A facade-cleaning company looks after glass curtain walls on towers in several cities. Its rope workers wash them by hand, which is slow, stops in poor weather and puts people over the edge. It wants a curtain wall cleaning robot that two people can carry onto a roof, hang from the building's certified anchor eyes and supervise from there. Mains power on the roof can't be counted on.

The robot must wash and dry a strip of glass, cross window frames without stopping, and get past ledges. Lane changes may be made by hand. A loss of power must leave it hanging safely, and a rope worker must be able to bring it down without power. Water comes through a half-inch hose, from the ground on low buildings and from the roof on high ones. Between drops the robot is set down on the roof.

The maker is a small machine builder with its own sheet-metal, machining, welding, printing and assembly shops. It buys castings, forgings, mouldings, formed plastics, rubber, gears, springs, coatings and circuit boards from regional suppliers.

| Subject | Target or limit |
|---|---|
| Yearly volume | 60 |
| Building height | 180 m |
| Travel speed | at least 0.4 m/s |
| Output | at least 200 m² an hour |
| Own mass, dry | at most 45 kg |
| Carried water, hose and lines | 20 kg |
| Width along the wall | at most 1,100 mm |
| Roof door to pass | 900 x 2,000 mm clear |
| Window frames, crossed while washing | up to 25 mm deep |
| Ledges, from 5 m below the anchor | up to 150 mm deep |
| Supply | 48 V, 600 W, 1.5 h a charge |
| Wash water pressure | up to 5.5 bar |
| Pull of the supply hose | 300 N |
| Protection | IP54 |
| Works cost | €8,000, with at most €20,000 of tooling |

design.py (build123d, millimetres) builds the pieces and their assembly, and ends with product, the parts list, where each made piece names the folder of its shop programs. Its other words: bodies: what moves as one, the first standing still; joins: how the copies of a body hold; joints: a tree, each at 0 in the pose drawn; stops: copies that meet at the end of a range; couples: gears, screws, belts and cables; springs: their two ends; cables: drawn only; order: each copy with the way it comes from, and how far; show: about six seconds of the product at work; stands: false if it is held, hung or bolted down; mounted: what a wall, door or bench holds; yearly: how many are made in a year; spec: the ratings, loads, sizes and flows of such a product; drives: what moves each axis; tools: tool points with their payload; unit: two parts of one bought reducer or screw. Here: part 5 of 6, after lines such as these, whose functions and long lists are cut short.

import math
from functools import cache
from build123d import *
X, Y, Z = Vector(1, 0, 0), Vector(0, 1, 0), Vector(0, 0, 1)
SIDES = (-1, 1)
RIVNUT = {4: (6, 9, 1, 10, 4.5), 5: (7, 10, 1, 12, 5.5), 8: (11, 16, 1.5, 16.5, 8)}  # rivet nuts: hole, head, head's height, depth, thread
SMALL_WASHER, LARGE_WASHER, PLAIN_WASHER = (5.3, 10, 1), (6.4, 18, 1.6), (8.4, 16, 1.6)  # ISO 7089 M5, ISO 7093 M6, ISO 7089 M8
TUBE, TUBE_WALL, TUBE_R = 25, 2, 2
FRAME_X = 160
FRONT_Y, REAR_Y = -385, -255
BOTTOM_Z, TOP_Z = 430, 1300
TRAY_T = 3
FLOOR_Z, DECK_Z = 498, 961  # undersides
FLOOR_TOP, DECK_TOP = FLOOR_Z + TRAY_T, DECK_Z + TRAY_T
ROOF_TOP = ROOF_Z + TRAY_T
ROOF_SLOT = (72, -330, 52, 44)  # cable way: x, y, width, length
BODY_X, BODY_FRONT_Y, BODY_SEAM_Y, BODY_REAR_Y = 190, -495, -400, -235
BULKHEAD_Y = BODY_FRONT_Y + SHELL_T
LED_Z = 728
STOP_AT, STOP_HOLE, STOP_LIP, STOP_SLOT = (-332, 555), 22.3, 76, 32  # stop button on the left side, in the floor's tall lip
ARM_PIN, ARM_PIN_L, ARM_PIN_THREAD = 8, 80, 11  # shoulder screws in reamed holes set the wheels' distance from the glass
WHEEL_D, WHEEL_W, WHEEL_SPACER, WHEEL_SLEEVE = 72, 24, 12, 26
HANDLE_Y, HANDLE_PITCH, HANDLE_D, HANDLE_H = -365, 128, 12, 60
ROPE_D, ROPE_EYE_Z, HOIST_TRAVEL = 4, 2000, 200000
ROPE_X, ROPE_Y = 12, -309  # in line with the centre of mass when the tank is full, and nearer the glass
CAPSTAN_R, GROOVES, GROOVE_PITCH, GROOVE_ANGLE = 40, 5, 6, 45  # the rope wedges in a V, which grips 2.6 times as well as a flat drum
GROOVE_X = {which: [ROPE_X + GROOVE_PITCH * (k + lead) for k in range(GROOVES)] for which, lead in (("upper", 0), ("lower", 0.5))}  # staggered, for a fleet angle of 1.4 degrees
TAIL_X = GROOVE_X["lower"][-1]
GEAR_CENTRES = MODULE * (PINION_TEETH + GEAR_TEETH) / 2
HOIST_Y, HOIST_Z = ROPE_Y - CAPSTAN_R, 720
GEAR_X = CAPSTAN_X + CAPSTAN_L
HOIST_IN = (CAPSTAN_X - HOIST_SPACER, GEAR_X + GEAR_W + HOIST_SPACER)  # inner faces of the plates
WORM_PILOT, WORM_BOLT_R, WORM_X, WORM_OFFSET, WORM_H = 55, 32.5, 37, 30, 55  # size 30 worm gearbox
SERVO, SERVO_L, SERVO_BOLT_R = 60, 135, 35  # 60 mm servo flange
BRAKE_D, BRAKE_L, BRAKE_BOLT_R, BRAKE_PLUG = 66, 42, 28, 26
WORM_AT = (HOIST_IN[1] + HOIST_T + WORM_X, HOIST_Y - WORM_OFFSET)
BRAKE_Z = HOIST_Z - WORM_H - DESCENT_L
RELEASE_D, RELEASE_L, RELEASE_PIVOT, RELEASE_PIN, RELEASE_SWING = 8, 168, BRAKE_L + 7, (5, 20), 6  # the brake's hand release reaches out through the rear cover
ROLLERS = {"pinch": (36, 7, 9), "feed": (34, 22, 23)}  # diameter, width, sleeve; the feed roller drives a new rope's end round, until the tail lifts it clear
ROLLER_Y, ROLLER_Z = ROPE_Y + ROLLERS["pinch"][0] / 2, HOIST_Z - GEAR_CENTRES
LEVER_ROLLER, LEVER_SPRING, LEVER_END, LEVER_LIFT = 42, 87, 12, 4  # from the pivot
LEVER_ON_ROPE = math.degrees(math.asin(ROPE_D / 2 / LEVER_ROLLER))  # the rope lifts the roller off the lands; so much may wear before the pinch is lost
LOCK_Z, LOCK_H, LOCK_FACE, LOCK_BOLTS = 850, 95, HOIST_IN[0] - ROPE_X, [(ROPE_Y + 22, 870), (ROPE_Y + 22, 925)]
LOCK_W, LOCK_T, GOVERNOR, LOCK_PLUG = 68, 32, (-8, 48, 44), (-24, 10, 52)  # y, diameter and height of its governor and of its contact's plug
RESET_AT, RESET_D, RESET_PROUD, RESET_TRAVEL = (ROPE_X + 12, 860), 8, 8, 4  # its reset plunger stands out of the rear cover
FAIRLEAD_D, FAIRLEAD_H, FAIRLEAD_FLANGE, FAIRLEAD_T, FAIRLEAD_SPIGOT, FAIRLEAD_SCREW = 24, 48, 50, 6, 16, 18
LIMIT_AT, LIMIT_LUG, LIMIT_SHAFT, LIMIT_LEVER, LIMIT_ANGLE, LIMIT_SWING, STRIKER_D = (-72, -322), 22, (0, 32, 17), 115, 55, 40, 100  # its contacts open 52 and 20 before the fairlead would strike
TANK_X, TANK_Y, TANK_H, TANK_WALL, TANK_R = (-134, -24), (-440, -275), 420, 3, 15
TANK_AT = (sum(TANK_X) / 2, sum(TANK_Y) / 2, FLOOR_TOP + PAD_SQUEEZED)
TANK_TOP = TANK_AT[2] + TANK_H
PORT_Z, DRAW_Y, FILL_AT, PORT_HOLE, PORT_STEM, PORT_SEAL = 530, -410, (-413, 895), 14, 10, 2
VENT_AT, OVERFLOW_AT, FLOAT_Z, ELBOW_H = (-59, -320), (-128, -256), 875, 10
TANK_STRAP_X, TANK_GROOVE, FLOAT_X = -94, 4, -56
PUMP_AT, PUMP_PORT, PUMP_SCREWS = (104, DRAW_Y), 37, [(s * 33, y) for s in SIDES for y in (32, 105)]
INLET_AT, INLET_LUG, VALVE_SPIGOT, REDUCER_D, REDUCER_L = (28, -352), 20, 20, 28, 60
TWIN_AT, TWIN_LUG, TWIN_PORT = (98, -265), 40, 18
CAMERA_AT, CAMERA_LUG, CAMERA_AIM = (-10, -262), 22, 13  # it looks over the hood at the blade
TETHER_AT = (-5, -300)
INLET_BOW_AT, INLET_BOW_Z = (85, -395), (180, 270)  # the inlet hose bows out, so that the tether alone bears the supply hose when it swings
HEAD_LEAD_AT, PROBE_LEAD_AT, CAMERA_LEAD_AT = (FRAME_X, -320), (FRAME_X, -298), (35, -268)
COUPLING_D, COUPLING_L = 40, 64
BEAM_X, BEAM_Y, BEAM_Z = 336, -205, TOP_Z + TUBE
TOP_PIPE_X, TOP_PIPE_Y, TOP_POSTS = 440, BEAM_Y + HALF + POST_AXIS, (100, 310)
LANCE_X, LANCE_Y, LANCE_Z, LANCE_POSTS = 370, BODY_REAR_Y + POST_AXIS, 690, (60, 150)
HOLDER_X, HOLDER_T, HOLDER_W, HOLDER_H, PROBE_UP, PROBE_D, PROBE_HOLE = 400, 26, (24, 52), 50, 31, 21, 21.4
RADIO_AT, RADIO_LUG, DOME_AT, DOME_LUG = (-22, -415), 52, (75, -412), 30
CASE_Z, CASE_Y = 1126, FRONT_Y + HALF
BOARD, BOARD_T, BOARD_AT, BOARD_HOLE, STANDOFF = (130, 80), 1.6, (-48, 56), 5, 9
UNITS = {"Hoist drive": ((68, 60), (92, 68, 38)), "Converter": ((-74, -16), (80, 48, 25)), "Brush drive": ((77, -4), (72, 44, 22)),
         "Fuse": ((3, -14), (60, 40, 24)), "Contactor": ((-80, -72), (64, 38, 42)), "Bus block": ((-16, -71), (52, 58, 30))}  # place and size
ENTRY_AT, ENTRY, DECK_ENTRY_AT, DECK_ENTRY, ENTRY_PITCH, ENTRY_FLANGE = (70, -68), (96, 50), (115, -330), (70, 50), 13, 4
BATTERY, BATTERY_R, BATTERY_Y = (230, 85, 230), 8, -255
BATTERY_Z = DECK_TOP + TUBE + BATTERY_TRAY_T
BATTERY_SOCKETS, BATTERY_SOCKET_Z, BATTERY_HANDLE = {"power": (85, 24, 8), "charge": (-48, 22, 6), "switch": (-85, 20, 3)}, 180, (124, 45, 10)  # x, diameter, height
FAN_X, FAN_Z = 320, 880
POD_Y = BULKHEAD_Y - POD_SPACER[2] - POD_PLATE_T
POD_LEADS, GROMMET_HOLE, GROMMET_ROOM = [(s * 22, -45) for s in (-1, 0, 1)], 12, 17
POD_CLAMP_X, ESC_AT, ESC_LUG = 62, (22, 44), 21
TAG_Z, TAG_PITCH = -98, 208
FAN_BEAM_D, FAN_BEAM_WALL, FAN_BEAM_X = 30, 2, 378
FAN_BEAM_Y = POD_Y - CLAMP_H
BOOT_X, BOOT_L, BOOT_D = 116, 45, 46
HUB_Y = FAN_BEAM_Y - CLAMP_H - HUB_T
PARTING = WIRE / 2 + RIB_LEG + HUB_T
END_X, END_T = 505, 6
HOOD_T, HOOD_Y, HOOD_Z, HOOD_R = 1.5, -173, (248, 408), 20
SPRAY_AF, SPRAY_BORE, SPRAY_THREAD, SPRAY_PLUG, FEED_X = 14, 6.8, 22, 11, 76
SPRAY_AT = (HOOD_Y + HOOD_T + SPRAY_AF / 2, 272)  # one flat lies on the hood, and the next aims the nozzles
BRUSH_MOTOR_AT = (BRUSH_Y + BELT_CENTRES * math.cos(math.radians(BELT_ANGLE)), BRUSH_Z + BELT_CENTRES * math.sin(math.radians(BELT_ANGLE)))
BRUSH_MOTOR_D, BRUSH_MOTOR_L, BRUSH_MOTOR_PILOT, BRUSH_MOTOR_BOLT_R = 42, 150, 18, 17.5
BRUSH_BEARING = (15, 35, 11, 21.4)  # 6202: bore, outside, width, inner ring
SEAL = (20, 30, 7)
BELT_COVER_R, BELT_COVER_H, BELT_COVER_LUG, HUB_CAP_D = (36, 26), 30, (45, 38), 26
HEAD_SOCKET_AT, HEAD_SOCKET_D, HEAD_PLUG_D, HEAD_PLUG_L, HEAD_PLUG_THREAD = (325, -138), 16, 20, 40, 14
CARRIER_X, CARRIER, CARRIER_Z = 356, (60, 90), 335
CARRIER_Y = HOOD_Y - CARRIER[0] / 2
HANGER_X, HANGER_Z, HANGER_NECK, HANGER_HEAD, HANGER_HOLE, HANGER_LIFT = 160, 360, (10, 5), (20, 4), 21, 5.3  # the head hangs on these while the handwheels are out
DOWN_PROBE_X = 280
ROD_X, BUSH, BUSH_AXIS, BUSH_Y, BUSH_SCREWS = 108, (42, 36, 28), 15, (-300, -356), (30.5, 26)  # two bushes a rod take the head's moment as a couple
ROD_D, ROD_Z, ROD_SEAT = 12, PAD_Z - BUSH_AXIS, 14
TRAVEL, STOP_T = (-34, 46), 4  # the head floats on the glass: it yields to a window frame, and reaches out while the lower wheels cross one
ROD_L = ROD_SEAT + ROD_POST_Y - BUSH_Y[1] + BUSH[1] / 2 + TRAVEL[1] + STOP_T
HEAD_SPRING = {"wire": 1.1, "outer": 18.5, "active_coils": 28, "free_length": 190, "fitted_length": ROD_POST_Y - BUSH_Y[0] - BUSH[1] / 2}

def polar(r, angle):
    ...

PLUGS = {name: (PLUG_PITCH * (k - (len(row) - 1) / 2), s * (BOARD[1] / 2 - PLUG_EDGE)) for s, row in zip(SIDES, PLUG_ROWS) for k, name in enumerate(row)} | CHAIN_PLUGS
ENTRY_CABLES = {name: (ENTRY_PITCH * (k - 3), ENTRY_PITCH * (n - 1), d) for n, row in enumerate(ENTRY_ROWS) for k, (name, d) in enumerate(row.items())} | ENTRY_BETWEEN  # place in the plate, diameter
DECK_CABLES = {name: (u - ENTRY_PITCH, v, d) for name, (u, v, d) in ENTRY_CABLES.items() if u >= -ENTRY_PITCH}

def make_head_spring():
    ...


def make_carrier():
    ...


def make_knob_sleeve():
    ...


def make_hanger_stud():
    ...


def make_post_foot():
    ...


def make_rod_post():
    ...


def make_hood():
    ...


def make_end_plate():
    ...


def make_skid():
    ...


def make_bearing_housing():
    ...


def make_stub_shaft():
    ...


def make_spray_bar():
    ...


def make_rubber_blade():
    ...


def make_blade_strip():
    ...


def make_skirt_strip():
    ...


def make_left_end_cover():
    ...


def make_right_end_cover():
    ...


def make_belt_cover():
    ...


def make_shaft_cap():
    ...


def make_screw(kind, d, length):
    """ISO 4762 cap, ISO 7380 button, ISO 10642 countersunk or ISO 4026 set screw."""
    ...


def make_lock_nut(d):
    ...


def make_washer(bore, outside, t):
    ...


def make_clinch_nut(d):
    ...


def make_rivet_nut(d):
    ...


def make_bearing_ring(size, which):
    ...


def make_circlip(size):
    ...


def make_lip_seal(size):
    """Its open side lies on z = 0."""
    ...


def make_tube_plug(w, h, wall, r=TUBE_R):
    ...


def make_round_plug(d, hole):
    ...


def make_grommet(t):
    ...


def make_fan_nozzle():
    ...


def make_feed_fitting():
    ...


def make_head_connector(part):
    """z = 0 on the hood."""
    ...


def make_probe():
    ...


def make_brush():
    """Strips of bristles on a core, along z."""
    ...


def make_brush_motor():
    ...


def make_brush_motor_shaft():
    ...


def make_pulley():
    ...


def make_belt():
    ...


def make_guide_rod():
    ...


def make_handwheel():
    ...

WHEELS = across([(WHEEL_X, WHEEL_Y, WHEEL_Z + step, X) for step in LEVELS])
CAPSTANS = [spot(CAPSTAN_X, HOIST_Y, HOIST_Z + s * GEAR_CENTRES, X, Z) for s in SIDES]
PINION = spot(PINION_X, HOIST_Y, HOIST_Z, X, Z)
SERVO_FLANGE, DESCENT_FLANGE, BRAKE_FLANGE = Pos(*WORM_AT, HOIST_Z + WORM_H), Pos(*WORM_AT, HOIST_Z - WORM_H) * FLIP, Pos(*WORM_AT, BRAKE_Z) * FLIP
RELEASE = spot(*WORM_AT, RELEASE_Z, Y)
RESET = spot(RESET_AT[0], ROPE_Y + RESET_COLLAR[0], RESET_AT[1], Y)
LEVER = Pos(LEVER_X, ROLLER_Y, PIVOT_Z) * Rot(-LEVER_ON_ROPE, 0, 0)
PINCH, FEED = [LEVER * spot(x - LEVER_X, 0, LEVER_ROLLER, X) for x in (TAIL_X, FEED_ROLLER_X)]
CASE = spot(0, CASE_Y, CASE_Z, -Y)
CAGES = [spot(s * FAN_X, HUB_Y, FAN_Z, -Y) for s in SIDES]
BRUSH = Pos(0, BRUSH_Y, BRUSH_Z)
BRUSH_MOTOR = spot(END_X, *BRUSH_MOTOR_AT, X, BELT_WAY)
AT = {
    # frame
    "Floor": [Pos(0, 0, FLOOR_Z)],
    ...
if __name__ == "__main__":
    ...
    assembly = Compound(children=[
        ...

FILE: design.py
        *[at * make_carrier() for at in AT["Carrier"]],  # Carrier
        *[at * make_tube_plug(*CARRIER, TUBE_WALL) for at in AT["Carrier plug"]],  # Carrier plug
        *[at * make_knob_sleeve() for at in AT["Knob sleeve"]],  # Knob sleeve
        *[at * make_probe() for at in AT["Down probe"]],  # Down probe
        *[at * make_grommet(TUBE_WALL) for at in AT["Carrier grommet"]],  # Carrier grommet
        *[at * make_post_foot() for at in AT["Post foot"]],  # Post foot
        *[at * make_rod_post() for at in AT["Rod post"]],  # Rod post
        *[at * make_guide_rod() for at in AT["Guide rod"]],  # Guide rod
        *[at * make_screw("button", 6, 16) for at in AT["Rod screw"]],  # Rod screw
        *[at * make_washer(*LARGE_WASHER) for at in AT["Rod washer"]],  # Rod washer
        *[at * make_washer(ROD_D - 0.6, 22, STOP_T) for at in AT["Stop ring"]],  # Stop ring
        *[at * make_washer(ROD_D - 0.6, 15, HEAD_SPRING["fitted_length"] + TRAVEL[0]) for at in AT["Stop sleeve"]],  # Stop sleeve
        *[at * make_head_spring() for at in AT["Head spring"]],  # Head spring
        *[at * make_handwheel() for at in AT["Handwheel"]],  # Handwheel
        *[at * make_hood() for at in AT["Hood"]],  # Hood
        *[at * make_clinch_nut(4) for at in AT["Hood tab nut"]],  # Hood tab nut
        *[at * make_clinch_nut(4) for at in AT["Blade nut"]],  # Blade nut
        *[at * make_clinch_nut(4) for at in AT["End cover nut"]],  # End cover nut
        *[at * make_rivet_nut(8) for at in AT["Hood rivet nut"]],  # Hood rivet nut
        *[at * make_hanger_stud() for at in AT["Hanger stud"]],  # Hanger stud
        *[at * make_screw("button", 5, 10) for at in AT["Hanger screw"]],  # Hanger screw
        *[at * make_head_connector("socket") for at in AT["Head socket"]],  # Head socket
        *[at * make_head_connector("nut") for at in AT["Head socket nut"]],  # Head socket nut
        *[at * make_head_connector("plug") for at in AT["Head plug"]],  # Head plug
        *[at * make_spray_bar() for at in AT["Spray bar"]],  # Spray bar
        *[at * make_screw("set", 8, 8) for at in AT["Spray bar plug"]],  # Spray bar plug
        *[at * make_fan_nozzle() for at in AT["Fan nozzle"]],  # Fan nozzle
        *[at * make_feed_fitting() for at in AT["Feed fitting"]],  # Feed fitting
        *[at * make_screw("button", 8, 16) for at in AT["Spray bar screw"]],  # Spray bar screw
        *[at * make_end_plate() for at in AT["End plate"]],  # End plate
        *[at * make_screw("button", 4, 10) for at in AT["End plate screw"]],  # End plate screw
        *[at * make_skid() for at in AT["Skid"]],  # Skid
        *[at * make_screw("button", 4, 12) for at in AT["Skid screw"]],  # Skid screw
        *[at * make_bearing_housing() for at in AT["Bearing housing"]],  # Bearing housing
        *[at * make_screw("button", 4, 12) for at in AT["Housing screw"]],  # Housing screw
        *[at * make_lip_seal(SEAL) for at in AT["Lip seal"]],  # Lip seal
        *[at * make_bearing_ring(BRUSH_BEARING, "inner") for at in AT["Brush bearing inner"]],  # Brush bearing inner
        *[at * make_bearing_ring(BRUSH_BEARING, "outer") for at in AT["Brush bearing outer"]],  # Brush bearing outer
        *[at * make_circlip(35) for at in AT["Bore circlip"]],  # Bore circlip
        *[at * make_circlip(15) for at in AT["Shaft circlip"]],  # Shaft circlip
        *[at * make_brush() for at in AT["Roller brush"]],  # Roller brush
        *[at * make_stub_shaft() for at in AT["Stub shaft"]],  # Stub shaft
        *[at * make_screw("button", 5, 50) for at in AT["Core bolt"]],  # Core bolt
        *[at * make_lock_nut(5) for at in AT["Core nut"]],  # Core nut
        *[at * make_brush_motor() for at in AT["Brush motor"]],  # Brush motor
        *[at * make_brush_motor_shaft() for at in AT["Brush motor shaft"]],  # Brush motor shaft
        *[at * make_screw("button", 4, 12) for at in AT["Brush motor screw"]],  # Brush motor screw
        *[at * make_pulley() for at in AT["Pulley"]],  # Pulley
        *[at * make_screw("set", 4, 6) for at in AT["Pulley set screw"]],  # Pulley set screw
        *[at * make_belt() for at in AT["Belt"]],  # Belt
        *[at * make_belt_cover() for at in AT["Belt cover"]],  # Belt cover
        *[at * make_screw("button", 4, 10) for at in AT["Belt cover screw"]],  # Belt cover screw
        *[at * make_round_plug(HUB_CAP_D + 6, HUB_CAP_D) for at in AT["Hub cap"]],  # Hub cap
        *[at * make_shaft_cap() for at in AT["Shaft cap"]],  # Shaft cap
        *[at * make_screw("button", 4, 10) for at in AT["Shaft cap screw"]],  # Shaft cap screw
        *[at * make_rubber_blade() for at in AT["Rubber blade"]],  # Rubber blade
        *[at * make_blade_strip() for at in AT["Blade strip"]],  # Blade strip
        *[at * make_skirt_strip() for at in AT["Skirt strip"]],  # Skirt strip
        *[at * make_screw("button", 4, 10) for at in AT["Blade screw"]],  # Blade screw
        *[at * make_left_end_cover() for at in AT["Left end cover"]],  # Left end cover
        *[at * make_right_end_cover() for at in AT["Right end cover"]],  # Right end cover
        *[at * make_screw("button", 4, 12) for at in AT["End cover screw"]],  # End cover screw
    ])


# ---------------------------------------------------------------- the product

SHEET, ALLOY, STAINLESS, FRAME = "aluminium 5052-H32", "aluminium 6061-T6", "stainless steel 304", "#cfcfcc paint"
GEARBOX_NAME = "worm gearbox size 30, ratio 10, 18 N m, with output shaft and second worm end"
SERVO_NAME = "sealed brushless servo motor 60 mm, IP65 with its plugs, 48 V 600 W, 1.9 N m, 3000 rpm, with absolute encoder"
BRAKE_NAME = "enclosed spring-applied brake 2 N m, IP65, 24 V 15 W, bore 10, 66 x 42, flange, with spring-return hand release lever"
DESCENT_NAME = "centrifugal brake, engages at 3300 rpm, 1 N m at 4000 rpm, bore 10, 66 x 20, flange"
LOCK_NAME = "overspeed rope lock for 4 mm wire rope, 150 kg, trips at 1 m/s, with opening contact 24 V and spring-return reset plunger"
LIMIT_NAME = "sealed limit switch with spring-return rod lever, two staggered contacts that open positively at 10 and 30 degrees, IP67, 24 V 3 A"
SOCKET_NAME = "sealed circular panel socket, 8 poles, 60 V 10 A, keyed, with nut M16"
FAN_NAME = "sealed brushless outrunner motor 6215, 48 V, 250 W, 600 W peak, 170 KV"
BRUSH_MOTOR_NAME = "sealed brushless gear motor 42 mm, 48 V 100 W, Hall sensors, planetary gearbox 10:1, 300 rpm, 2.8 N m"


def made(folder, material, finish, **more):
    return {"folder": folder, "material": material, "finish": finish, **more}


def standard(name):
    return {"bought": name, "finish": "stainless steel"}


def bought(name, material, finish, grams, **more):
    return {"bought": name, "material": material, "finish": finish, "grams": grams, **more}


def tapped(d, start, way, depth):
    return {"male": False, "d": d, "pitch": {3: 0.5, 4: 0.7, 5: 0.8, 6: 1, 8: 1.25, 10: 1, 14: 1, 16: 1.5, 22: 1.5}[d], "from": list(Vector(start)), "to": list(Vector(start) + way * depth)}


def male(*thread):
    return {**tapped(*thread), "male": True}


def places(names, where=None):
    return {f"{name}-{k}": at for name in names for k, at in enumerate(AT[name], 1) if where is None or where(at.position)}


def copies(*names, where=None):
    return list(places(names, where))


def put(names, way=None, travel=60, where=None):
    """One step for all copies of the pieces named, or for a group."""
    names = [names] if isinstance(names, str) else names
    step = {"put": [copy for name in names for copy in ([name] if name[0] == "@" else copies(name, where=where))]}
    return [step if way is None else {**step, "from": list(way), "travel": travel}]


def axial(names, travel=40, where=None, way=1):
    """Steps that bring copies in along their own axes."""
    steps = {}
    for copy, at in places([names] if isinstance(names, str) else names, where).items():
        steps.setdefault(tuple(round(way * c, 5) + 0.0 for c in at.z_axis.direction), []).append(copy)
    return [{"put": names, "from": list(v), "travel": travel} for v, names in steps.items()]


def group(name, steps, way=None, travel=60):
    """Built on the bench, then brought in; way is one direction, or a list of moves."""
    return [{"group": name, "steps": steps}, {"put": ["@" + name], "path": [list(move) for move in way]} if isinstance(way, list) else put("@" + name, way, travel)[0]]


def each(name, host, kind, where=None, host_where=None):
    """Joins each copy to the nearest copy of its host."""
    hosts = places([host], host_where)
    return [[copy, min(hosts, key=lambda h: (hosts[h].position - at.position).length), kind] for copy, at in places([name], where).items()]


def every(names, others, kind, where=None, other_where=None):
    return [[a, b, kind] for a in copies(*names, where=where) for b in copies(*others, where=other_where or where)]


def side(s, also=lambda p: True):
    return lambda p: p.X * s > 0 and also(p)


def height(low, high=math.inf):
    return lambda p: low <= p.Z < high


LOW, HIGH = height(0, HOIST_Z), height(HOIST_Z)
AT_DECK, AT_ROOF = height(DECK_Z - 20, CASE_Z), height(TOP_Z - TUBE)
REAR_GUARD, FRONT_GUARD = lambda p: p.Y > HUB_Y - PARTING + 0.1, lambda p: p.Y <= HUB_Y - PARTING + 0.1
RINGS = ["Inner ring", "Middle ring", "Outer ring"]
HAND = dict(zip(SIDES, ("left", "right")))
ARMS = [side(s, level) for s in SIDES for level in (height(0, DECK_Z), height(DECK_Z))]

BODIES = {
    "roof": copies("Rope eye", "Striker"),
    "frame": [],
    **{f"{HAND[s]} fan": copies("Fan bell", "Left propeller", "Right propeller", "Propeller screw", where=side(s)) for s in SIDES},
    **{f"wheel {k}": copies("Wheel hub", "Wheel tyre", where=arm) for k, arm in enumerate(ARMS, 1)},
    **{name: copies("Capstan", "Upper capstan", "Capstan gear", "Gear screw", "Capstan bearing outer", where=level) for name, level in (("capstan", LOW), ("upper capstan", HIGH))},
    "pinion": copies("Pinion", "Pinion key", "Pinion washer", "Pinion screw", "Worm wheel"),
    "hoist rotor": copies("Hoist rotor", "Worm", "Descent brake rotor", "Brake disc"),
    "brake release": copies("Brake release lever", "Release knob"),
    "lock reset": copies("Lock reset"),
    "pinch lever": copies("Pinch lever", "Pinch roller bearing", "Feed roller bearing", "Roller bolt", "Roller nut"),
    "pinch roller": copies("Pinch roller"),
    "feed roller": copies("Feed roller"),
    "limit lever": copies("Limit switch lever"),
    "brush": copies("Roller brush", "Stub shaft", "Core bolt", "Core nut", "Brush bearing inner", "Shaft circlip") + ["Pulley-1", "Pulley set screw-1"],
    "brush motor": ["Brush motor shaft-1", "Pulley-2", "Pulley set screw-2"],
}
MOVING = {copy for body in BODIES.values() for copy in body}
HEAD = list(AT)[list(AT).index("Carrier"):]
BODIES["head"] = [copy for copy in copies(*HEAD) if copy not in MOVING]
BODIES["frame"] = [copy for copy in copies(*[name for name in AT if name not in HEAD]) if copy not in MOVING]

# Every screw without a lock nut carries a nylon locking patch; the spray bar's threads are set in sealant, and all bearings are sealed
JOINS = [
    # welded frame
    *every(["Upright"], ["Floor", "Deck"], "weld"),
    *[join for s in SIDES for join in every(["Upright"], ["Rail"], "weld", side(s))],
    *every(["Cross tube"], ["Rail"], "weld", LOW), *every(["Cross tube"], ["Rail", "Top plate"], "weld", AT_ROOF),
    *[join for y in (FRONT_Y, REAR_Y) for join in every(["Cross tube"], ["Upright"], "weld", lambda p: AT_DECK(p) and abs(p.Y - y) < 1, lambda p: abs(p.Y - y) < 1)],
    *every(["Cross tube"], ["Deck"], "weld", AT_DECK), *each("Battery tray", "Cross tube", "weld"), *each("Slide pad", "Rail", "weld"), *each("Slide pad", "Cross tube", "weld"),
    *each("Post foot", "Carrier", "weld"), *each("Rod post", "Post foot", "weld"), *each("Knob sleeve", "Carrier", "weld"),
    # guards, resistance-welded at every crossing
    *each("Rear rib", "Cage hub", "weld"), *each("Front rib", "Cage nose", "weld"),
    *[join for s in SIDES for rib, half in (("Rear rib", REAR_GUARD), ("Front rib", FRONT_GUARD)) for join in every([rib], [*RINGS, "Side ring", "Cage rim"], "weld", side(s, half))],
    *each("Cage tab", "Cage rim", "weld", REAR_GUARD, REAR_GUARD), *each("Cage tab", "Side ring", "weld", FRONT_GUARD, FRONT_GUARD),
    *[join for name in ("Cover nut", "Lower nut", "Upper nut") for host, level in (("Floor", LOW), ("Deck", AT_DECK), ("Top plate", AT_ROOF)) for join in each(name, host, "press", level)],
    *[join for name, host in (("Battery nut", "Battery tray"), ("Bulkhead foot nut", "Bulkhead"), ("Pod nut", "Bulkhead"), ("Shell nut", "Bulkhead"), ("Chassis nut", "Chassis"), ("Unit nut", "Chassis"), ("Board standoff", "Chassis"),
                              ("Hood tab nut", "Hood"), ("Blade nut", "Hood"), ("End cover nut", "Hood")) for join in each(name, host, "press")],
    *each("Hoist nut", "Lock plate", "press", side(-1)), *each("Hoist nut", "Drive plate", "press", side(1)), *each("Keeper nut", "Drive plate", "press"), *each("Hood rivet nut", "Hood", "crimp"), *each("Plate nut", "Upright", "crimp"),
    *each("Block nut", "Cross tube", "crimp", lambda p: abs(p.X) < FRAME_X - 1, lambda p: p.Y < FRONT_Y + 1), *each("Block nut", "Upright", "crimp", lambda p: abs(p.X) > FRAME_X - 1),
    # plugs, seals, bearings and fittings; grommets and edge guards hold by their lips, the pump's fittings by its slide clips, and the inserts are melted in
    *each("Rail plug", "Rail", "press"), *each("Leg cap", "Lower leg", "press", LOW), *each("Leg cap", "Upper leg", "press", HIGH), *each("Arm plug", "Wheel arm", "press"),
    *each("Floor grommet", "Floor", "press", LOW), *each("Floor grommet", "Deck", "press", HIGH), *each("Capstan bearing outer", "Capstan", "press", LOW), *each("Capstan bearing outer", "Upper capstan", "press", HIGH),
    *[join for name, host in (("Deck entry", "Deck"), ("Top edge guard", "Top plate"), ("Top beam plug", "Top beam"), ("Fan beam plug", "Fan beam"), ("Beam boot", "Fan beam"), ("Beam grommet", "Fan beam"), ("Carrier plug", "Carrier"),
                              ("Carrier grommet", "Carrier"), ("Hub cap", "Belt cover"), ("Pod vent", "Pod"), ("Lip seal", "Bearing housing"), ("Capstan seal", "Gear case"), ("Brush bearing inner", "Stub shaft"), ("Tank seal", "Tank"),
                              ("Tank fitting", "Tank seal"), ("Vent elbow", "Tank seal"), ("Float switch", "Tank seal"), ("Pump fitting", "Pump"), ("Pump elbow", "Pump"), ("Bulkhead grommet", "Bulkhead"), ("Pod grommet", "Pod plate"),
                              ("Cable entry", "Chassis"), ("Holder insert", "Probe holder"), ("Stop sleeve", "Guide rod"), ("Stop ring", "Guide rod")) for join in each(name, host, "press")],
    *each("Probe", "Probe holder", "glue"), *each("Down probe", "Carrier", "glue"),  # bedded in sealant
    # the push-fit fittings grip their pipes with a toothed collet and seal with an O-ring
    *each("Lance", "Pipe cross", "press"), *each("Top pipe", "Pipe tee", "press"), *each("End nozzle", "Lance", "press", LOW), *each("End nozzle", "Top pipe", "press", HIGH),
    *each("LED module", "Front shell", "glue"), *each("Tank pad", "Floor", "glue"), *each("Battery pad", "Battery", "glue"),
    *each("Beam clamp", "Fan beam", "clamp"), *each("Striker", "Rope eye", "clamp"),
]


def hinge(name, on_body, at, axis=X, **more):
    return {"name": name, "type": "hinge", "on": on_body, "moves": name, "at": list(Vector(at)), "axis": list(axis), **more}


HEADROOM = 550
# The rope is 10 m longer than the travel, and a stop that is clamped on its tail can't pass the lower fairlead
JOINTS = [
    {"name": "hoist", "type": "cord", "on": "roof", "moves": "frame", "at": [ROPE_X, ROPE_Y, ROPE_EYE_Z], "axis": [0, 0, -1], "range": [-HEADROOM, HOIST_TRAVEL - HEADROOM]},
    *[hinge(name, "frame", at.position) for name, at in zip(("capstan", "upper capstan"), CAPSTANS)],
    hinge("pinion", "frame", PINION.position),
    hinge("hoist rotor", "frame", SERVO_FLANGE.position, Z),
    hinge("brake release", "frame", RELEASE.position, -X, range=[0, RELEASE_SWING], holds_by=["Brake-1", "Brake release lever-1"]),  # by the brake's own springs
    {"name": "lock reset", "type": "slide", "on": "frame", "moves": "lock reset", "at": list(RESET.position), "axis": [0, -1, 0], "range": [0, RESET_TRAVEL], "holds_by": ["Rope lock-1", "Lock reset-1"]},
    hinge("pinch lever", "frame", LEVER.position, -X, range=[-LEVER_ON_ROPE, LEVER_LIFT - LEVER_ON_ROPE]),
    hinge("pinch roller", "pinch lever", PINCH.position),
    hinge("feed roller", "pinch lever", FEED.position),
    hinge("limit lever", "frame", Vector(*LIMIT_AT, ROOF_TOP) + LIMIT_SHAFT, Y, range=[0, LIMIT_SWING], holds_by=["Limit switch-1", "Limit switch lever-1"]),  # by the switch's own return spring
    *[hinge(f"{HAND[s]} fan", "frame", at.position, -Y) for s, at in zip(SIDES, CAGES)],
    *[hinge(f"wheel {k}", "frame", at.position) for k, at in enumerate(WHEELS, 1)],
    {"name": "head", "type": "slide", "on": "frame", "moves": "head", "at": [ROD_X, sum(BUSH_Y) / 2, ROD_Z], "axis": [0, 1, 0], "range": list(TRAVEL)},
    hinge("brush", "head", BRUSH.position),
    hinge("brush motor", "head", BRUSH_MOTOR.position),
]

BEND = 5.5  # a cable's bend radius, in diameters
UNDER_DECK, OVER_ROOF = DECK_Z - 26, ROOF_TOP + 28


def cable(d, finish, corners, on_head=0):
    """A cable through corners, with round bends; its last corners may ride on the head."""
    points = [Vector(c) for c in corners]
    bodies = ["frame"] * (len(points) - on_head) + ["head"] * on_head
    runs = [b - a for a, b in zip(points, points[1:])]
    ways = [run.normalized() for run in runs]
    turns = [0, *(math.tan(math.radians(a.get_angle(b)) / 2) for a, b in zip(ways, ways[1:])), 0]
    room = [(run.length - 0.5) / (a + b + 1e-9) for run, a, b in zip(runs, turns, turns[1:])]
    through = [(bodies[0], points[0], ways[0])]
    for k in range(1, len(points) - 1):
        lead = turns[k] * min(BEND * d, room[k - 1], room[k])
        if lead > 0.1:
            through += [(bodies[k], points[k] - ways[k - 1] * lead, ways[k - 1]), (bodies[k], points[k] + ways[k] * lead, ways[k])]
    through.append((bodies[-1], points[-1], ways[-1]))
    return {"d": d, "finish": finish, "through": [[body, list(p), list(way)] for body, p, way in through]}


def in_case(u, v, high):
    return (CASE * Pos(u, v, high)).position


def terminal(unit, shift=0, row=0):
    (u, v), (_, wide, high) = UNITS[unit]
    return u + shift, v + 4 - wide / 2 + 16 * row, high


def plug(name):
    return BOARD_AT[0] + PLUGS[name][0], BOARD_AT[1] + PLUGS[name][1], STANDOFF + BOARD_T


def jumper(d, finish, a, b, high):
    return cable(d, finish, [in_case(*a), in_case(*a[:2], high), in_case(*b[:2], high), in_case(*b)])


def entry(name, high):
    u, v, _ = ENTRY_CABLES[name]
    return ENTRY_AT[0] + u, ENTRY_AT[1] + v, high


def lead(name, corners, end=None, high=None, on_head=0, finish="black rubber"):
    """From its socket or terminal in the case through the entry plate; then down through the deck's plate, or upward."""
    (_, row, d), end = ENTRY_CABLES[name], end or plug(name)
    high, out = high or 48 + 5 * (list(ENTRY_CABLES).index(name) % 4), in_case(*entry(name, 1 - TRAY_T - ENTRY_FLANGE))
    way = [in_case(*end), in_case(*end[:2], high), in_case(*entry(name, high)), out]
    if name not in DECK_CABLES:
        return cable(d, finish, way + [(out.X, DECK_ENTRY_AT[1] - row, out.Z)] + corners, on_head)
    x, y = deck_hole(name)
    return cable(d, finish, way + [(out.X, y, out.Z), (x, y, DECK_TOP + 16), (x, y, DECK_TOP + ENTRY_FLANGE), (x, y, DECK_Z - 1), (x, y, UNDER_DECK)] + corners, on_head)


def deck_hole(name):
    return tuple(a + b for a, b in zip(DECK_ENTRY_AT, DECK_CABLES[name]))


def rope_wraps():
    """The wire from the upper fairlead, eight times half round the capstans, and on down."""
    through = [(ROPE_X, ROPE_Y, z, -Z) for z in (ROOF_TOP + FAIRLEAD_H, HOIST_Z + GEAR_CENTRES)]
    for lower, upper in zip(GROOVE_X["lower"], GROOVE_X["upper"][1:]):
        for x, s, start in ((lower, -1, 0), (upper, 1, -180)):
            for angle in range(start, start - 181, -45):
                y, z = polar(CAPSTAN_R, angle)
                through.append((x, HOIST_Y + y, HOIST_Z + s * GEAR_CENTRES + z, Vector(0, *polar(1, angle - 90))))
    through += [(TAIL_X, ROPE_Y, z, -Z) for z in (ROLLER_Z, FLOOR_Z - FAIRLEAD_H, -LINES_BELOW)]
    return {"d": ROPE_D, "finish": "stainless steel", "through": [["frame", [x, y, z], list(way)] for x, y, z, way in through]}


def battery_lead(s):
    """One core of 6 mm2, round the battery's side to the plug on its back."""
    name, z, y = "battery plus" if s > 0 else "battery minus", BATTERY_Z + BATTERY_SOCKET_Z + 4 * s, BATTERY_Y + BATTERY[1] / 2
    (x, _, proud), beside, front = BATTERY_SOCKETS["power"], BATTERY[0] / 2 + 16, DECK_ENTRY_AT[1] - ENTRY_PITCH
    return lead(name, [(entry(name, 0)[0], front, z), (beside, front, z), (beside, y + 30, z), (x, y + 30, z), (x, y + proud, z)],
                terminal("Fuse", -14) if s > 0 else terminal("Bus block", -2), 55 + 3 * s, finish="red rubber" if s > 0 else "black rubber")


def pod_lead(name, k, corners, *socket):
    """Forward under the deck, and through the pod's left (-1), middle or right grommet."""
    x, z = POD_LEADS[k + 1][0], FAN_Z + POD_LEADS[k + 1][1]
    return lead(name, [(deck_hole(name)[0], -436 - 14 * k, UNDER_DECK), (x, -455, 912 - 22 * k), (x, -455, z), (x, BULKHEAD_Y + 6, z), (x, -570, z)] + corners, *socket)


def fan_lead(s):
    x, z = s * ESC_AT[0], FAN_Z + ESC_AT[1] + 14
    return pod_lead(f"{HAND[s]} fan", s, [(x, -570, z), (x, POD_Y - 12, z)], terminal("Bus block", 10, 1.5 + s / 2), 60 + 4 * s)


def phase_lead(s, k):
    """One of a fan motor's three phases of 1.5 mm2; they lie side by side round square corners."""
    x, z = s * ESC_AT[0], FAN_Z + ESC_AT[1] - 14
    line = [Vector(c) for c in ((x, POD_Y - 12, z), (x, -554, z), (x, -554, FAN_Z), (x, FAN_BEAM_Y + 4, FAN_Z), (s * FAN_X, FAN_BEAM_Y + 4, FAN_Z), (s * FAN_X, HUB_Y, FAN_Z))]
    ways, aside = [(b - a).normalized() for a, b in zip(line, line[1:])], (X * 1.8).rotate(Axis.Y, 120 * k)
    corners = [line[0] + aside]
    for corner, a, b in zip(line[1:], ways, ways[1:] + [Vector()]):
        corners.append(corner + aside - a * aside.dot(b))
        aside -= (a + b) * aside.dot(b)
    return cable(3, "black rubber", corners)


def probe_lead(s):
    name, x, z = f"{HAND[s]} probe", ROOF_SLOT[0] + 7 + 7 * s, BEAM_Z + PROBE_UP
    y = DECK_ENTRY_AT[1] + ENTRY_PITCH
    return lead(name, [(entry(name, 0)[0], y, 1200), (x, y, 1280), (x, y, OVER_ROOF), (x, -226, OVER_ROOF), (s * HOLDER_X, -226, z), (s * HOLDER_X, TOP_PIPE_Y + HOLDER_T / 2 - 22, z)])


def hose(corners, on_head=0, finish="light grey plastic"):
    return cable(8, finish, corners, on_head)


SERVO_PLUGS = [HOIST_Z + WORM_H + SERVO_L - back for back in (55, 15)]
LINES_BELOW = 550  # the three lines go on to the ground
SIGNAL_X = ESC_AT[0] - 10
VENT_Z, PUMP_HOSE_Z, UNDER_FLOOR, BRAKE_PLUG_Z = TANK_TOP + PORT_SEAL + ELBOW_H, PORT_Z + PUMP_PORT + ELBOW_H, FLOOR_TOP - 16, BRAKE_Z - BRAKE_PLUG

LOCK_PLUG_AT = Vector(HOIST_IN[0] + LOCK_PLUG[2], ROPE_Y + LOCK_PLUG[0], LOCK_Z + LOCK_H / 2)
LINES = [
    {"d": ROPE_D, "finish": "stainless steel", "through": [["roof", [ROPE_X, ROPE_Y, ROPE_EYE_Z], [0, 0, -1]], ["frame", [ROPE_X, ROPE_Y, ROOF_TOP + FAIRLEAD_H], [0, 0, -1]]]},
    rope_wraps(),
    cable(10, "white fabric", [(0, POD_Y - 25, FAN_Z + TAG_Z - 5), (50, -528, 640), (180, -540, 280), (388, -560, -190), (580, -590, -LINES_BELOW)]),  # tag line
    cable(3, "stainless steel", [(*TETHER_AT, FLOOR_Z - 36), (*TETHER_AT, COUPLING_L)]),
]
# Water comes from the ground; above 50 m it comes from the roof. Up to the reducer the line bears 25 bar: 200 m of head and the tap.
HOSES = [
    cable(12, "#5060b8 plastic", [(*TETHER_AT, 0), (*TETHER_AT, -60), (-30, TETHER_AT[1], -LINES_BELOW)]),
    hose([(TETHER_AT[0] + 6, TETHER_AT[1], COUPLING_L), (TETHER_AT[0] + 6, TETHER_AT[1], 130), *[(*INLET_BOW_AT, z) for z in INLET_BOW_Z],
          (*INLET_AT, 360), (*INLET_AT, FLOOR_TOP - VALVE_SPIGOT - REDUCER_L + 8)], finish="#5060b8 plastic"),
    hose([(INLET_AT[0], INLET_AT[1] - 16, PORT_Z), (INLET_AT[0], INLET_AT[1] - 24, PORT_Z), (INLET_AT[0], FILL_AT[0], PORT_Z), (INLET_AT[0], *FILL_AT), (TANK_X[1] + 18, *FILL_AT), (TANK_X[1] + 10, *FILL_AT)]),
    hose([(TANK_X[1] + 10, DRAW_Y, PORT_Z), (PUMP_AT[0] - 43, DRAW_Y, PORT_Z)]),
    hose([(VENT_AT[0], VENT_AT[1] + 12, VENT_Z), (VENT_AT[0], OVERFLOW_AT[1], VENT_Z), (*OVERFLOW_AT, VENT_Z - 30), (*OVERFLOW_AT, FLOOR_Z - 2), (*OVERFLOW_AT, 466),
          (-62, -414, 458), (-28, -414, 411), (-2, -410, 391), (48, -405, 366), (90, -385, 362)]),  # vent and overflow, led away from the glass
    hose([(PUMP_AT[0], DRAW_Y + 12, PUMP_HOSE_Z), (PUMP_AT[0], -360, PUMP_HOSE_Z), (*TWIN_AT, 608), (*TWIN_AT, FLOOR_TOP + 58), (*TWIN_AT, FLOOR_TOP + 50)]),
    hose([(TWIN_AT[0] - TWIN_PORT, TWIN_AT[1], UNDER_FLOOR), (TWIN_AT[0] - TWIN_PORT, TWIN_AT[1], 452), (FEED_X, -345, 385), (FEED_X, -320, SPRAY_AT[1]), (FEED_X, SPRAY_AT[0] - 20, SPRAY_AT[1])], 2),
    hose([(TWIN_AT[0] + TWIN_PORT, TWIN_AT[1], UNDER_FLOOR), (TWIN_AT[0] + TWIN_PORT, TWIN_AT[1], 448), (50, LANCE_Y, 448), (0, LANCE_Y, 560), (0, LANCE_Y, LANCE_Z - 20)]),
    hose([(0, LANCE_Y, LANCE_Z + 20), (0, LANCE_Y, 780), (-152, -222, 900), (-152, -222, 1262), (0, TOP_PIPE_Y, 1262), (0, TOP_PIPE_Y, BEAM_Z - 28), (0, TOP_PIPE_Y, BEAM_Z - 20)]),  # along the upright, out of the battery's way
]
WIRING = [
    *[battery_lead(s) for s in SIDES],
    jumper(5, "red rubber", terminal("Fuse", 14), terminal("Contactor", -14), 68),
    jumper(3, "red rubber", terminal("Fuse", -14, 1), terminal("Converter", 24), 42),
    jumper(3, "black rubber", terminal("Bus block", -10, 2), terminal("Converter", 15), 42),
    jumper(5, "red rubber", terminal("Contactor", 14), terminal("Bus block", -12), 62),
    jumper(7, "grey rubber", terminal("Bus block", 0, 3), terminal("Hoist drive", -28), 70),
    jumper(4, "grey rubber", terminal("Bus block", 10, 3), terminal("Brush drive", 18), 44),
    jumper(4, "red rubber", terminal("Converter", 5), plug("supply"), 44),
    jumper(3, "grey rubber", plug("contactor"), terminal("Contactor"), 58),
    jumper(3, "grey rubber", plug("drives"), terminal("Hoist drive", -14), 54),
    jumper(4, "yellow rubber", plug("ready"), terminal("Hoist drive", -7), 62),
    jumper(3, "grey rubber", terminal("Hoist drive"), terminal("Brush drive"), 54),
    lead("hoist", [(WORM_AT[0], -294, 900), (WORM_AT[0], -294, SERVO_PLUGS[0]), (WORM_AT[0], WORM_AT[1] + 42, SERVO_PLUGS[0])], terminal("Hoist drive", 28), 70),
    lead("encoder", [(WORM_AT[0], -316, 915), (WORM_AT[0], -316, SERVO_PLUGS[1]), (WORM_AT[0], WORM_AT[1] + 40, SERVO_PLUGS[1])], terminal("Hoist drive", 14), 62),
    lead("brake", [(128, -302, 890), (128, -302, 690), (WORM_AT[0], -310, BRAKE_PLUG_Z), (WORM_AT[0], WORM_AT[1] + BRAKE_D / 2 + 4, BRAKE_PLUG_Z)]),
    lead("rope lock", [(*deck_hole("rope lock"), LOCK_PLUG_AT.Z), LOCK_PLUG_AT]),
    *[fan_lead(s) for s in SIDES],
    pod_lead("fan signals", 0, [(-SIGNAL_X, -560, FAN_Z + ESC_AT[1] - 3), (-SIGNAL_X, POD_Y - 16, FAN_Z + ESC_AT[1] - 3)]),
    cable(3, "black rubber", [(s * SIGNAL_X, POD_Y - out, FAN_Z + ESC_AT[1] + 4) for s, out in ((-1, 16), (-1, 36), (1, 36), (1, 16))]),  # the right controller's pair goes on from the left one's plug
    *[phase_lead(s, k) for s in SIDES for k in range(3)],
    lead("brush", [(*HEAD_LEAD_AT, 870), (*HEAD_LEAD_AT, FLOOR_Z - 2), (*HEAD_LEAD_AT, 468), (260, -360, 468), (HEAD_SOCKET_AT[0], -240, 500), (*HEAD_SOCKET_AT, 500), (*HEAD_SOCKET_AT, HOOD_Z[1] + HEAD_PLUG_L)],
         terminal("Brush drive", -18), 56, on_head=3),
    cable(6, "black rubber", [(*HEAD_SOCKET_AT, HOOD_Z[1] - 10), (*HEAD_SOCKET_AT, BRUSH_MOTOR_AT[1] - 2), (END_X - BRUSH_MOTOR_L, HEAD_SOCKET_AT[1], BRUSH_MOTOR_AT[1] - 2)], on_head=3),
    lead("down probe", [(100, -278, 900), (100, -278, 830), (*PROBE_LEAD_AT, 770), (*PROBE_LEAD_AT, 470), (230, -335, 445), (DOWN_PROBE_X, -270, 425), (DOWN_PROBE_X, CARRIER_Y, 425), (DOWN_PROBE_X, CARRIER_Y, CARRIER_Z - CARRIER[1] / 2 + 22)], on_head=3),
    lead("pump", [(128, -330, 830), (145, -330, 780), (145, -330, 610), (122, -320, 575), (122, -320, PORT_Z + 18)]),
    lead("inlet valve", [(80, -324, 900), (80, -304, 790), (80, -304, 582), (62, INLET_AT[1], 582), (*INLET_AT, 582), (*INLET_AT, PORT_Z + 34)]),
    lead("twin valve", [(141, -330, 840), (152, -329, 790), (152, -329, 610), (TWIN_AT[0] + 24, TWIN_AT[1], 585), (TWIN_AT[0] + 24, TWIN_AT[1], FLOOR_TOP + 52)]),
    lead("float", [(84, -252, 915), (FLOAT_X, -243, FLOAT_Z), (FLOAT_X, TANK_Y[1] + 10, FLOAT_Z)]),
    lead("stop", [(deck_hole("stop")[0], -408, 940), (-100, -408, 940), (-155, -340, 940), (-155, -340, STOP_AT[1] + 19)]),
    lead("lamp", [(deck_hole("lamp")[0], -418, 925), (0, -455, 790), (0, -455, LED_Z), (0, BODY_FRONT_Y, LED_Z)]),
    lead("camera", [(92, -322, 900), (88, -292, 790), (88, -292, 575), (*CAMERA_LEAD_AT, 575), (*CAMERA_LEAD_AT, FLOOR_Z - 28), (CAMERA_AT[0] + 14, CAMERA_AT[1], FLOOR_Z - 28)]),
    lead("limit switch", [(entry("limit switch", 0)[0], DECK_ENTRY_AT[1], 1240), (*LIMIT_AT, 1265), (*LIMIT_AT, ROOF_TOP - 14)]),
    *[probe_lead(s) for s in SIDES],
    lead("radio", [(entry("radio", 0)[0], DECK_ENTRY_AT[1], 1230), (58, -338, 1280), (58, -338, OVER_ROOF - 8), (8, -368, OVER_ROOF - 12), (8, RADIO_AT[1] + 20, OVER_ROOF - 12)]),
    cable(3, "black rubber", [(RADIO_AT[0] + RADIO_LUG - 7, RADIO_AT[1], ROOF_TOP + 16), (DOME_AT[0] - 23.6, RADIO_AT[1], ROOF_TOP + 16)]),
]


def frame_steps():
    return (put("Floor") + axial(["Cover nut", "Lower nut", "Upper nut"], 8, LOW) + put("Upright", Z, 80) + group("deck", put("Deck") + axial("Cover nut", 8, AT_DECK), Z, 380)
            + put("Rail", -Z, 40, LOW) + put("Rail", Z, 40, HIGH) + put("Cross tube", -Z, 40, LOW) + put("Cross tube", Z, 40, HIGH)
            + group("top plate", put("Top plate") + axial("Lower nut", 8, AT_ROOF), Z) + put("Battery tray", Y, 120) + put("Slide pad", -Z, 20) + axial("Battery nut", 8)
            + axial(["Block nut", "Plate nut"], 30) + axial("Rail plug", 30) + put("Floor grommet", Z, 12) + put(["Deck entry", "Top edge guard"], Z, 12)
            + put("Lower leg", -Y, 130) + put("Upper leg", -Y, 130) + axial("Leg bolt", 50) + axial("Leg nut", 20, LOW) + axial("Leg nut", 20, HIGH) + put("Corner block", -Y, 420) + axial("Block screw", 80) + axial("Leg cap", 50)
            + axial("Bush block", 40) + axial("Bush screw", 45)
            + axial(["Stop button", "Stop button head"], 40) + axial("Stop button nut", 30, way=-1) + axial("Stop button contacts", 20, way=-1))


def chassis_steps():
    return group("chassis", put("Chassis") + axial(["Chassis nut", "Unit nut"], 10) + axial("Board standoff", 20, way=-1) + put("Cable entry", Y, 15) + put(list(UNITS), -Y) + axial("Unit screw", 55)
                 + put("Control board", -Y) + axial("Board screw"), [Y * 45, X * 400]) + axial("Chassis washer", 10) + axial("Chassis bolt", 50) + axial("Chassis lock nut", 20)


def arm_steps():
    steps = []
    for k, arm in enumerate(ARMS, 1):
        out = X * SIDES[k > 2]
        wheel = axial("Wheel spacer", 20, arm) + axial(["Wheel bearing", "Wheel hub", "Wheel tyre"], 30, arm) + axial("Wheel bolt", 80, arm) + axial("Wheel washer", 20, arm) + axial("Wheel nut", 20, arm)
        unit = put("Arm plate", where=arm) + axial("Grip", where=arm) + axial("Grip screw", 20, arm) + axial("Arm bolt", 100, arm) + axial("Arm block", 100, arm)
        unit += group(f"arm {k}", put("Wheel arm", where=arm) + axial("Arm plug", 20, arm) + wheel, out, 50) + axial("Arm washer", 20, arm) + axial("Arm nut", 20, arm)
        steps += group(f"arm plate {k}", unit, out, 30)
    return steps + axial("Plate washer", 25) + axial("Plate bolt", 30)


def water_steps():
    return (group("pump", put("Pump") + axial(["Pump fitting", "Pump elbow"], 15), Z, 70) + put(["Inlet valve", "Twin valve"], Z, 70) + axial("Floor screw", 70) + axial("Pressure reducer", 15) + put("Tank pad", Z, 20)
            + group("tank", put("Tank") + axial("Tank seal", 15) + axial(["Tank fitting", "Vent elbow", "Float switch"], 70) + put("Tank strap", Z, 450), -Y, 260) + axial("Tank bolt", 25) + [step for where in (lambda p: p.Y < TANK_AT[1], lambda p: p.Y > TANK_AT[1]) for step in axial("Tank nut", 20, where)]
            + axial("Fairlead", 20) + axial("Fairlead screw", 25) + axial("Tether eye", 30) + axial("Tether nut", 20) + axial("Camera") + axial("Camera screw", 20))


def hoist_steps():
    steps = put("Drive plate") + axial("Hoist nut", 10, side(1)) + axial("Keeper nut", 10) + put(["Worm gearbox", "Worm wheel", "Worm"], X, 40) + axial("Gearbox screw", 30)
    steps += put("Pinion key", Z, 12) + put("Pinion", -X, 30) + axial("Pinion washer", 10) + axial("Pinion screw", 20)
    case = put("Gear case") + put("Capstan seal", X, 35)
    for name, level in (("lower", LOW), ("upper", HIGH)):
        wheel = put(["Capstan", "Upper capstan"], where=level) + put("Capstan axle", X, 90, level)
        for way, end in ((-X, lambda p: level(p) and p.X < GEAR_X / 2), (X, lambda p: level(p) and p.X > GEAR_X / 2)):
            wheel += put(["Capstan bearing inner", "Capstan bearing outer"], way, 30, end) + put("Axle spacer", way, 20, end)
        case += group(f"{name} capstan", wheel, -X, 50)  # its neck enters the seal from the dry side
    steps += group("gear case", case + put("Capstan gear", X, 30) + axial("Gear screw", 35), -X, 40) + put("Rope keeper", -X, 50) + axial("Keeper screw", 50)
    rollers = put(["Pinch roller", "Pinch roller bearing"], -Y, 40) + put(["Feed roller", "Feed roller bearing"], -Y, 40) + axial("Roller bolt", 60) + axial("Roller nut", 20)
    steps += group("pinch lever", put("Pinch lever") + rollers + put("Pinch pivot", X, 75) + put("Pivot circlip", -X, 25), Y, 70)
    steps += group("spring bar", put("Spring bar") + put("Pinch spring", -Y, 30), Y, 40)
    steps += group("lock plate", put("Lock plate") + axial("Hoist nut", 10, side(-1)) + put(["Rope lock", "Lock reset"], X, 30) + axial("Lock screw", 25), -X, 80)
    steps += [{"put": copies("Axle washer", where=lambda p: s * (p.X - GEAR_X) > 0), "path": [[4 * s, 0, 0], [0, 130, 0]]} for s in SIDES] + axial("Axle screw", 25) + axial("Pivot screw", 20) + axial("Bar screw", 20)
    steps += put(["Hoist motor", "Hoist stator", "Hoist rotor"], Z, 40) + axial("Hoist motor screw", 150)
    steps += put(["Descent brake", "Descent brake rotor"], -Z, 50) + put(["Brake", "Brake disc", "Brake release lever"], -Z, 40) + axial("Brake screw", 80)
    return group("hoist", steps, Y, 220) + axial("Hoist screw", 25)


def cover_steps():
    lance = axial(["Pipe post", "Post washer"], 20, LOW) + axial("Lance post screw", 20) + put("Pipe cross", Y, 30) + axial("Lance", 380) + axial("Pipe set screw", 15, LOW) + axial("End nozzle", 30, LOW)
    return (group("bulkhead", put("Bulkhead") + axial(["Bulkhead foot nut", "Pod nut", "Shell nut", "Bulkhead grommet"], 8), -Y, 70) + axial("Bulkhead screw", 20)
            + put("Case gasket", -Y) + axial("Lid spacer", 10) + put("Case lid", -Y) + axial("Lid screw", 30) + put("Radio", Z) + put("Aerial dome", Z) + put(["Limit switch", "Limit switch lever"], Z) + axial(["Radio screw", "Switch screw"], 70)
            + group("rear cover", put("Rear cover") + lance, Y, 200) + axial("Cover screw", 20) + axial("Release knob", 20)
            + put("Front shell", -Y, 120) + axial("Shell screw", 20) + put("LED module", -Y, 20) + put("Lamp lens", -Y, 20) + axial("Lamp screw", 30))


def guard_steps(s, half, centre, rib, way):
    here = side(s, half)
    steps = put(centre, where=side(s)) + put(rib, way, 20, here) + put(RINGS, way, 70, here)
    if rib == "Rear rib":
        return steps + put("Side ring", -way, 30, here) + put("Cage rim", way, 30, here) + put("Cage tab", way, 20, here)
    return steps + put("Side ring", way, 50, here) + put("Cage rim", -way, 30, here) + put("Cage tab", way, 20, here)


def fan_steps():
    steps = axial("Pod spacer", 10) + group("pod plate", put("Pod plate") + axial("Tag rail") + axial("Tag rail screw", 20) + axial("Speed controller") + axial("Controller screw", 25), -Y)
    clamps = lambda inner, outer: [step for s in SIDES for step in put("Beam clamp", s * X, FAN_BEAM_X, lambda p: inner < s * p.X < outer)]
    steps += group("fan beam", put("Fan beam") + clamps(0, BOOT_X) + axial("Beam boot", 280) + clamps(BOOT_X, FAN_BEAM_X) + axial("Beam grommet", 15) + axial("Fan beam plug", 15), -Y)
    steps += axial("Pod bolt", 70) + axial("Pod grommet", 20) + axial("Pod pillar", 20) + put("Pod", -Y, 140) + axial("Pod screw", 20) + axial("Pod vent", 15)
    for s in SIDES:
        motor = put(["Fan motor", "Fan stator", "Fan bell"], -Y, 70, side(s)) + axial("Fan motor screw", 20, side(s))
        steps += group(f"{HAND[s]} rear guard", guard_steps(s, REAR_GUARD, "Cage hub", "Rear rib", -Y) + motor, -Y)
    steps += axial("Clamp bolt", 70) + axial("Clamp nut", 20) + put(["Left propeller", "Right propeller"], -Y, 30) + axial("Propeller screw", 25)
    for s in SIDES:
        steps += group(f"{HAND[s]} front guard", guard_steps(s, FRONT_GUARD, "Cage nose", "Front rib", Y), -Y)
    return steps + axial("Cage screw", 20) + axial("Cage nut", 15)


def head_steps():
    carrier = put("Carrier") + axial("Knob sleeve", 70) + put("Post foot", Z, 20) + put("Rod post", Z, 20) + axial(["Down probe", "Carrier grommet", "Carrier plug"], 30)
    carrier += put("Guide rod", -Y, 30) + axial("Rod screw", 25, lambda p: p.Y > BUSH_Y[0]) + put("Stop sleeve", -Y, ROD_L) + put("Head spring", -Y, ROD_L)
    head = put("Hood") + axial(["Hood tab nut", "Blade nut", "End cover nut"], 8) + axial("Hood rivet nut", 25) + axial("Hanger stud", 10) + axial("Hanger screw", 20) + axial("Head socket", 20) + axial("Head socket nut", 15, way=-1)
    head += group("spray bar", put("Spray bar") + axial("Spray bar plug", 25) + axial("Fan nozzle", 12), Y, 160) + axial("Feed fitting", 25)
    head += group("brush", put("Roller brush") + axial("Stub shaft", 60) + axial("Core bolt", 60) + axial("Core nut", 15), Y, 200)
    for s in SIDES:
        end = put("End plate", where=side(s)) + axial("Bearing housing", 20, side(s), -1) + axial("Housing screw", 20, side(s)) + axial("Lip seal", 15, side(s), -1)
        motor = put(["Brush motor", "Brush motor shaft"], -X, 40) + axial("Brush motor screw", 20)
        head += group(f"{HAND[s]} end", end + (motor if s > 0 else []), s * X, 180)
    head += axial(["End plate screw", "Spray bar screw"], 30) + axial(["Brush bearing inner", "Brush bearing outer"], 60) + axial("Shaft circlip", 45) + axial("Bore circlip", 45)
    head += group("belt drive", put("Pulley") + [{"put": copies("Belt"), "in_place": "wound"}], X, 35) + axial("Pulley set screw", 15)  # the pulleys slide on together, with the belt round them
    head += [step for s in SIDES for step in put("Skid", s * X, 20, side(s))] + axial("Skid screw", 20) + axial(["Belt cover", "Shaft cap"], 40) + axial(["Belt cover screw", "Shaft cap screw"], 35) + axial("Hub cap", 15)
    head += axial("Rubber blade", 15) + axial(["Blade strip", "Skirt strip"], 15) + axial("Blade screw", 20) + put(["Left end cover", "Right end cover"], -Y, 130) + axial("End cover screw", 25)
    return (group("carrier", carrier, Y, 180) + axial("Stop ring", 15) + axial("Rod washer", 10) + axial("Rod screw", 25, lambda p: p.Y < BUSH_Y[1])
            + group("head", head, [Y * 2, Z * HANGER_LIFT, Y * 60]) + axial("Handwheel", 90) + axial("Head plug", 20))


def last_steps():
    holders = [step for s in SIDES for step in group(f"{HAND[s]} probe", put("Probe holder", where=side(s)) + axial("Holder insert", 15, side(s)) + put("Probe", Y, 30, side(s)), s * X, 70)]
    pipe = (put("Top beam") + axial("Top beam plug", 20) + axial(["Pipe post", "Post washer"], 20, HIGH) + axial("Top post screw", 45) + put("Pipe tee", Y, 30) + axial("Top pipe", 450) + axial("Pipe set screw", 15, HIGH)
            + holders + axial("Holder set screw", 15) + axial("End nozzle", 30, HIGH))
    over_the_lip = [Z * 20, Y * 140]
    battery = group("battery", put("Battery") + put("Battery pad", Z, 10), over_the_lip) + [{"put": copies("Battery strap"), "path": [list(move) for move in over_the_lip]}] + axial("Battery screw", 20)
    return battery + group("top pipe", pipe, Z) + axial("Top beam washer", 10) + axial("Top beam bolt", 70) + axial("Top beam nut", 20) + put("Hose coupling", -Y) + put("Rope eye", Z) + put("Striker", -Z, 30)


ROPE_RATIO = math.radians(CAPSTAN_R)  # mm of rope for a degree of the capstans
CLIMB = 450


def stroke(height_up, **more):
    """The capstans take in rope; the pinch roller rolls on it, and the guide wheels on the glass."""
    return {"capstan": -height_up / ROPE_RATIO, "pinch roller": math.degrees(2 * height_up / ROLLERS["pinch"][0]), **{f"wheel {k}": math.degrees(-height_up / (WHEEL_D / 2)) for k in range(1, 5)}, **more}


def washing(turns):
    """Both propellers are mounted as pushers and blow away from the wall; the bristles sweep down the glass, away from the blade."""
    return {"left fan": -720 * turns, "right fan": 720 * turns, "brush": -360 * turns}


product = {
    "name": "Curtain wall cleaning robot",
    "yearly": 60,
    "pieces": {
        "Floor": made("floor", SHEET, FRAME),
        "Deck": made("deck", SHEET, FRAME),
        "Upright": made("upright", ALLOY, FRAME),
        "Rail": made("rail", ALLOY, FRAME),
        "Cross tube": made("cross_tube", ALLOY, FRAME),
        "Top plate": made("top_plate", SHEET, FRAME),
        "Battery tray": made("battery_tray", SHEET, FRAME),
        "Slide pad": made("slide_pad", ALLOY, FRAME),
        "Cover nut": standard("CLINCH M4"),
        "Lower nut": standard("CLINCH M4"),
        "Upper nut": standard("CLINCH M4"),
        "Battery nut": standard("CLINCH M5"),
        "Block nut": bought("blind rivet nut M4, flat head, sheet 0.5-3", "stainless steel 304", "stainless steel", 1.4, threads=[tapped(4, (0, 0, -RIVNUT[4][3]), Z, RIVNUT[4][4])]),
        "Rail plug": bought("tube end plug 25 x 25", "polyethylene", "white plastic", 3.7),
        "Floor grommet": bought("rubber grommet 12 x 8, 3 mm panel", "rubber", "black rubber", 1, flexible=True),
        "Deck entry": bought("press-in cable entry plate 70 x 50, 16 sealing membranes, IP65", "TPE", "grey rubber", 24),
        "Top edge guard": bought("grommet strip for 3 mm sheet, 190 long", "rubber", "black rubber", 5, flexible=True),
        "Upper leg": made("upper_leg", ALLOY, FRAME),
        "Lower leg": made("lower_leg", ALLOY, FRAME),
        "Leg bolt": standard("ISO7380 M5x35"),
        "Leg nut": standard("ISO7040 M5"),
        "Corner block": made("corner_block", "ASA", "white plastic"),
        "Block screw": standard("ISO4762 M4x16"),
        "Leg cap": bought("rubber ferrule for tube 20", "rubber", "#58b4ec rubber", 45),
        "Arm plate": made("arm_plate", ALLOY, "#3c4058 paint"),
        "Plate washer": standard("ISO7089 M5"),
        "Plate bolt": standard("ISO7380 M5x20"),
        "Plate nut": bought("blind rivet nut M5, flat head, sheet 0.5-3", "stainless steel 304", "stainless steel", 2, threads=[tapped(5, (0, 0, -RIVNUT[5][3]), Z, RIVNUT[5][4])]),
        "Grip": bought("bow handle 128 x 60, M5", "aluminium", "white paint", 66, threads=[tapped(5, (s * HANDLE_PITCH / 2, 0, 0), Z, 10) for s in SIDES]),
        "Grip screw": standard("ISO7380 M5x12"),
        "Arm bolt": bought("shoulder screw ISO7379 8 x 80, M6, stainless", "stainless steel 304", "stainless steel", 39, threads=[male(6, (0, 0, -ARM_PIN_L), -Z, ARM_PIN_THREAD)]),
        "Arm block": made("arm_block", ALLOY, "aluminium"),
        "Wheel arm": made("wheel_arm", ALLOY, "grey paint"),
        "Arm washer": bought("large washer ISO7093 M6, 18 x 1.6", "stainless steel 304", "stainless steel", 2.8),
        "Arm nut": standard("ISO7040 M6"),
        "Arm plug": bought("tube end plug 20 x 20", "polyethylene", "grey plastic", 2.5),
        "Wheel spacer": bought("aluminium round spacer M8 x 12, plain, outside 18", "aluminium", "aluminium", 6.5),
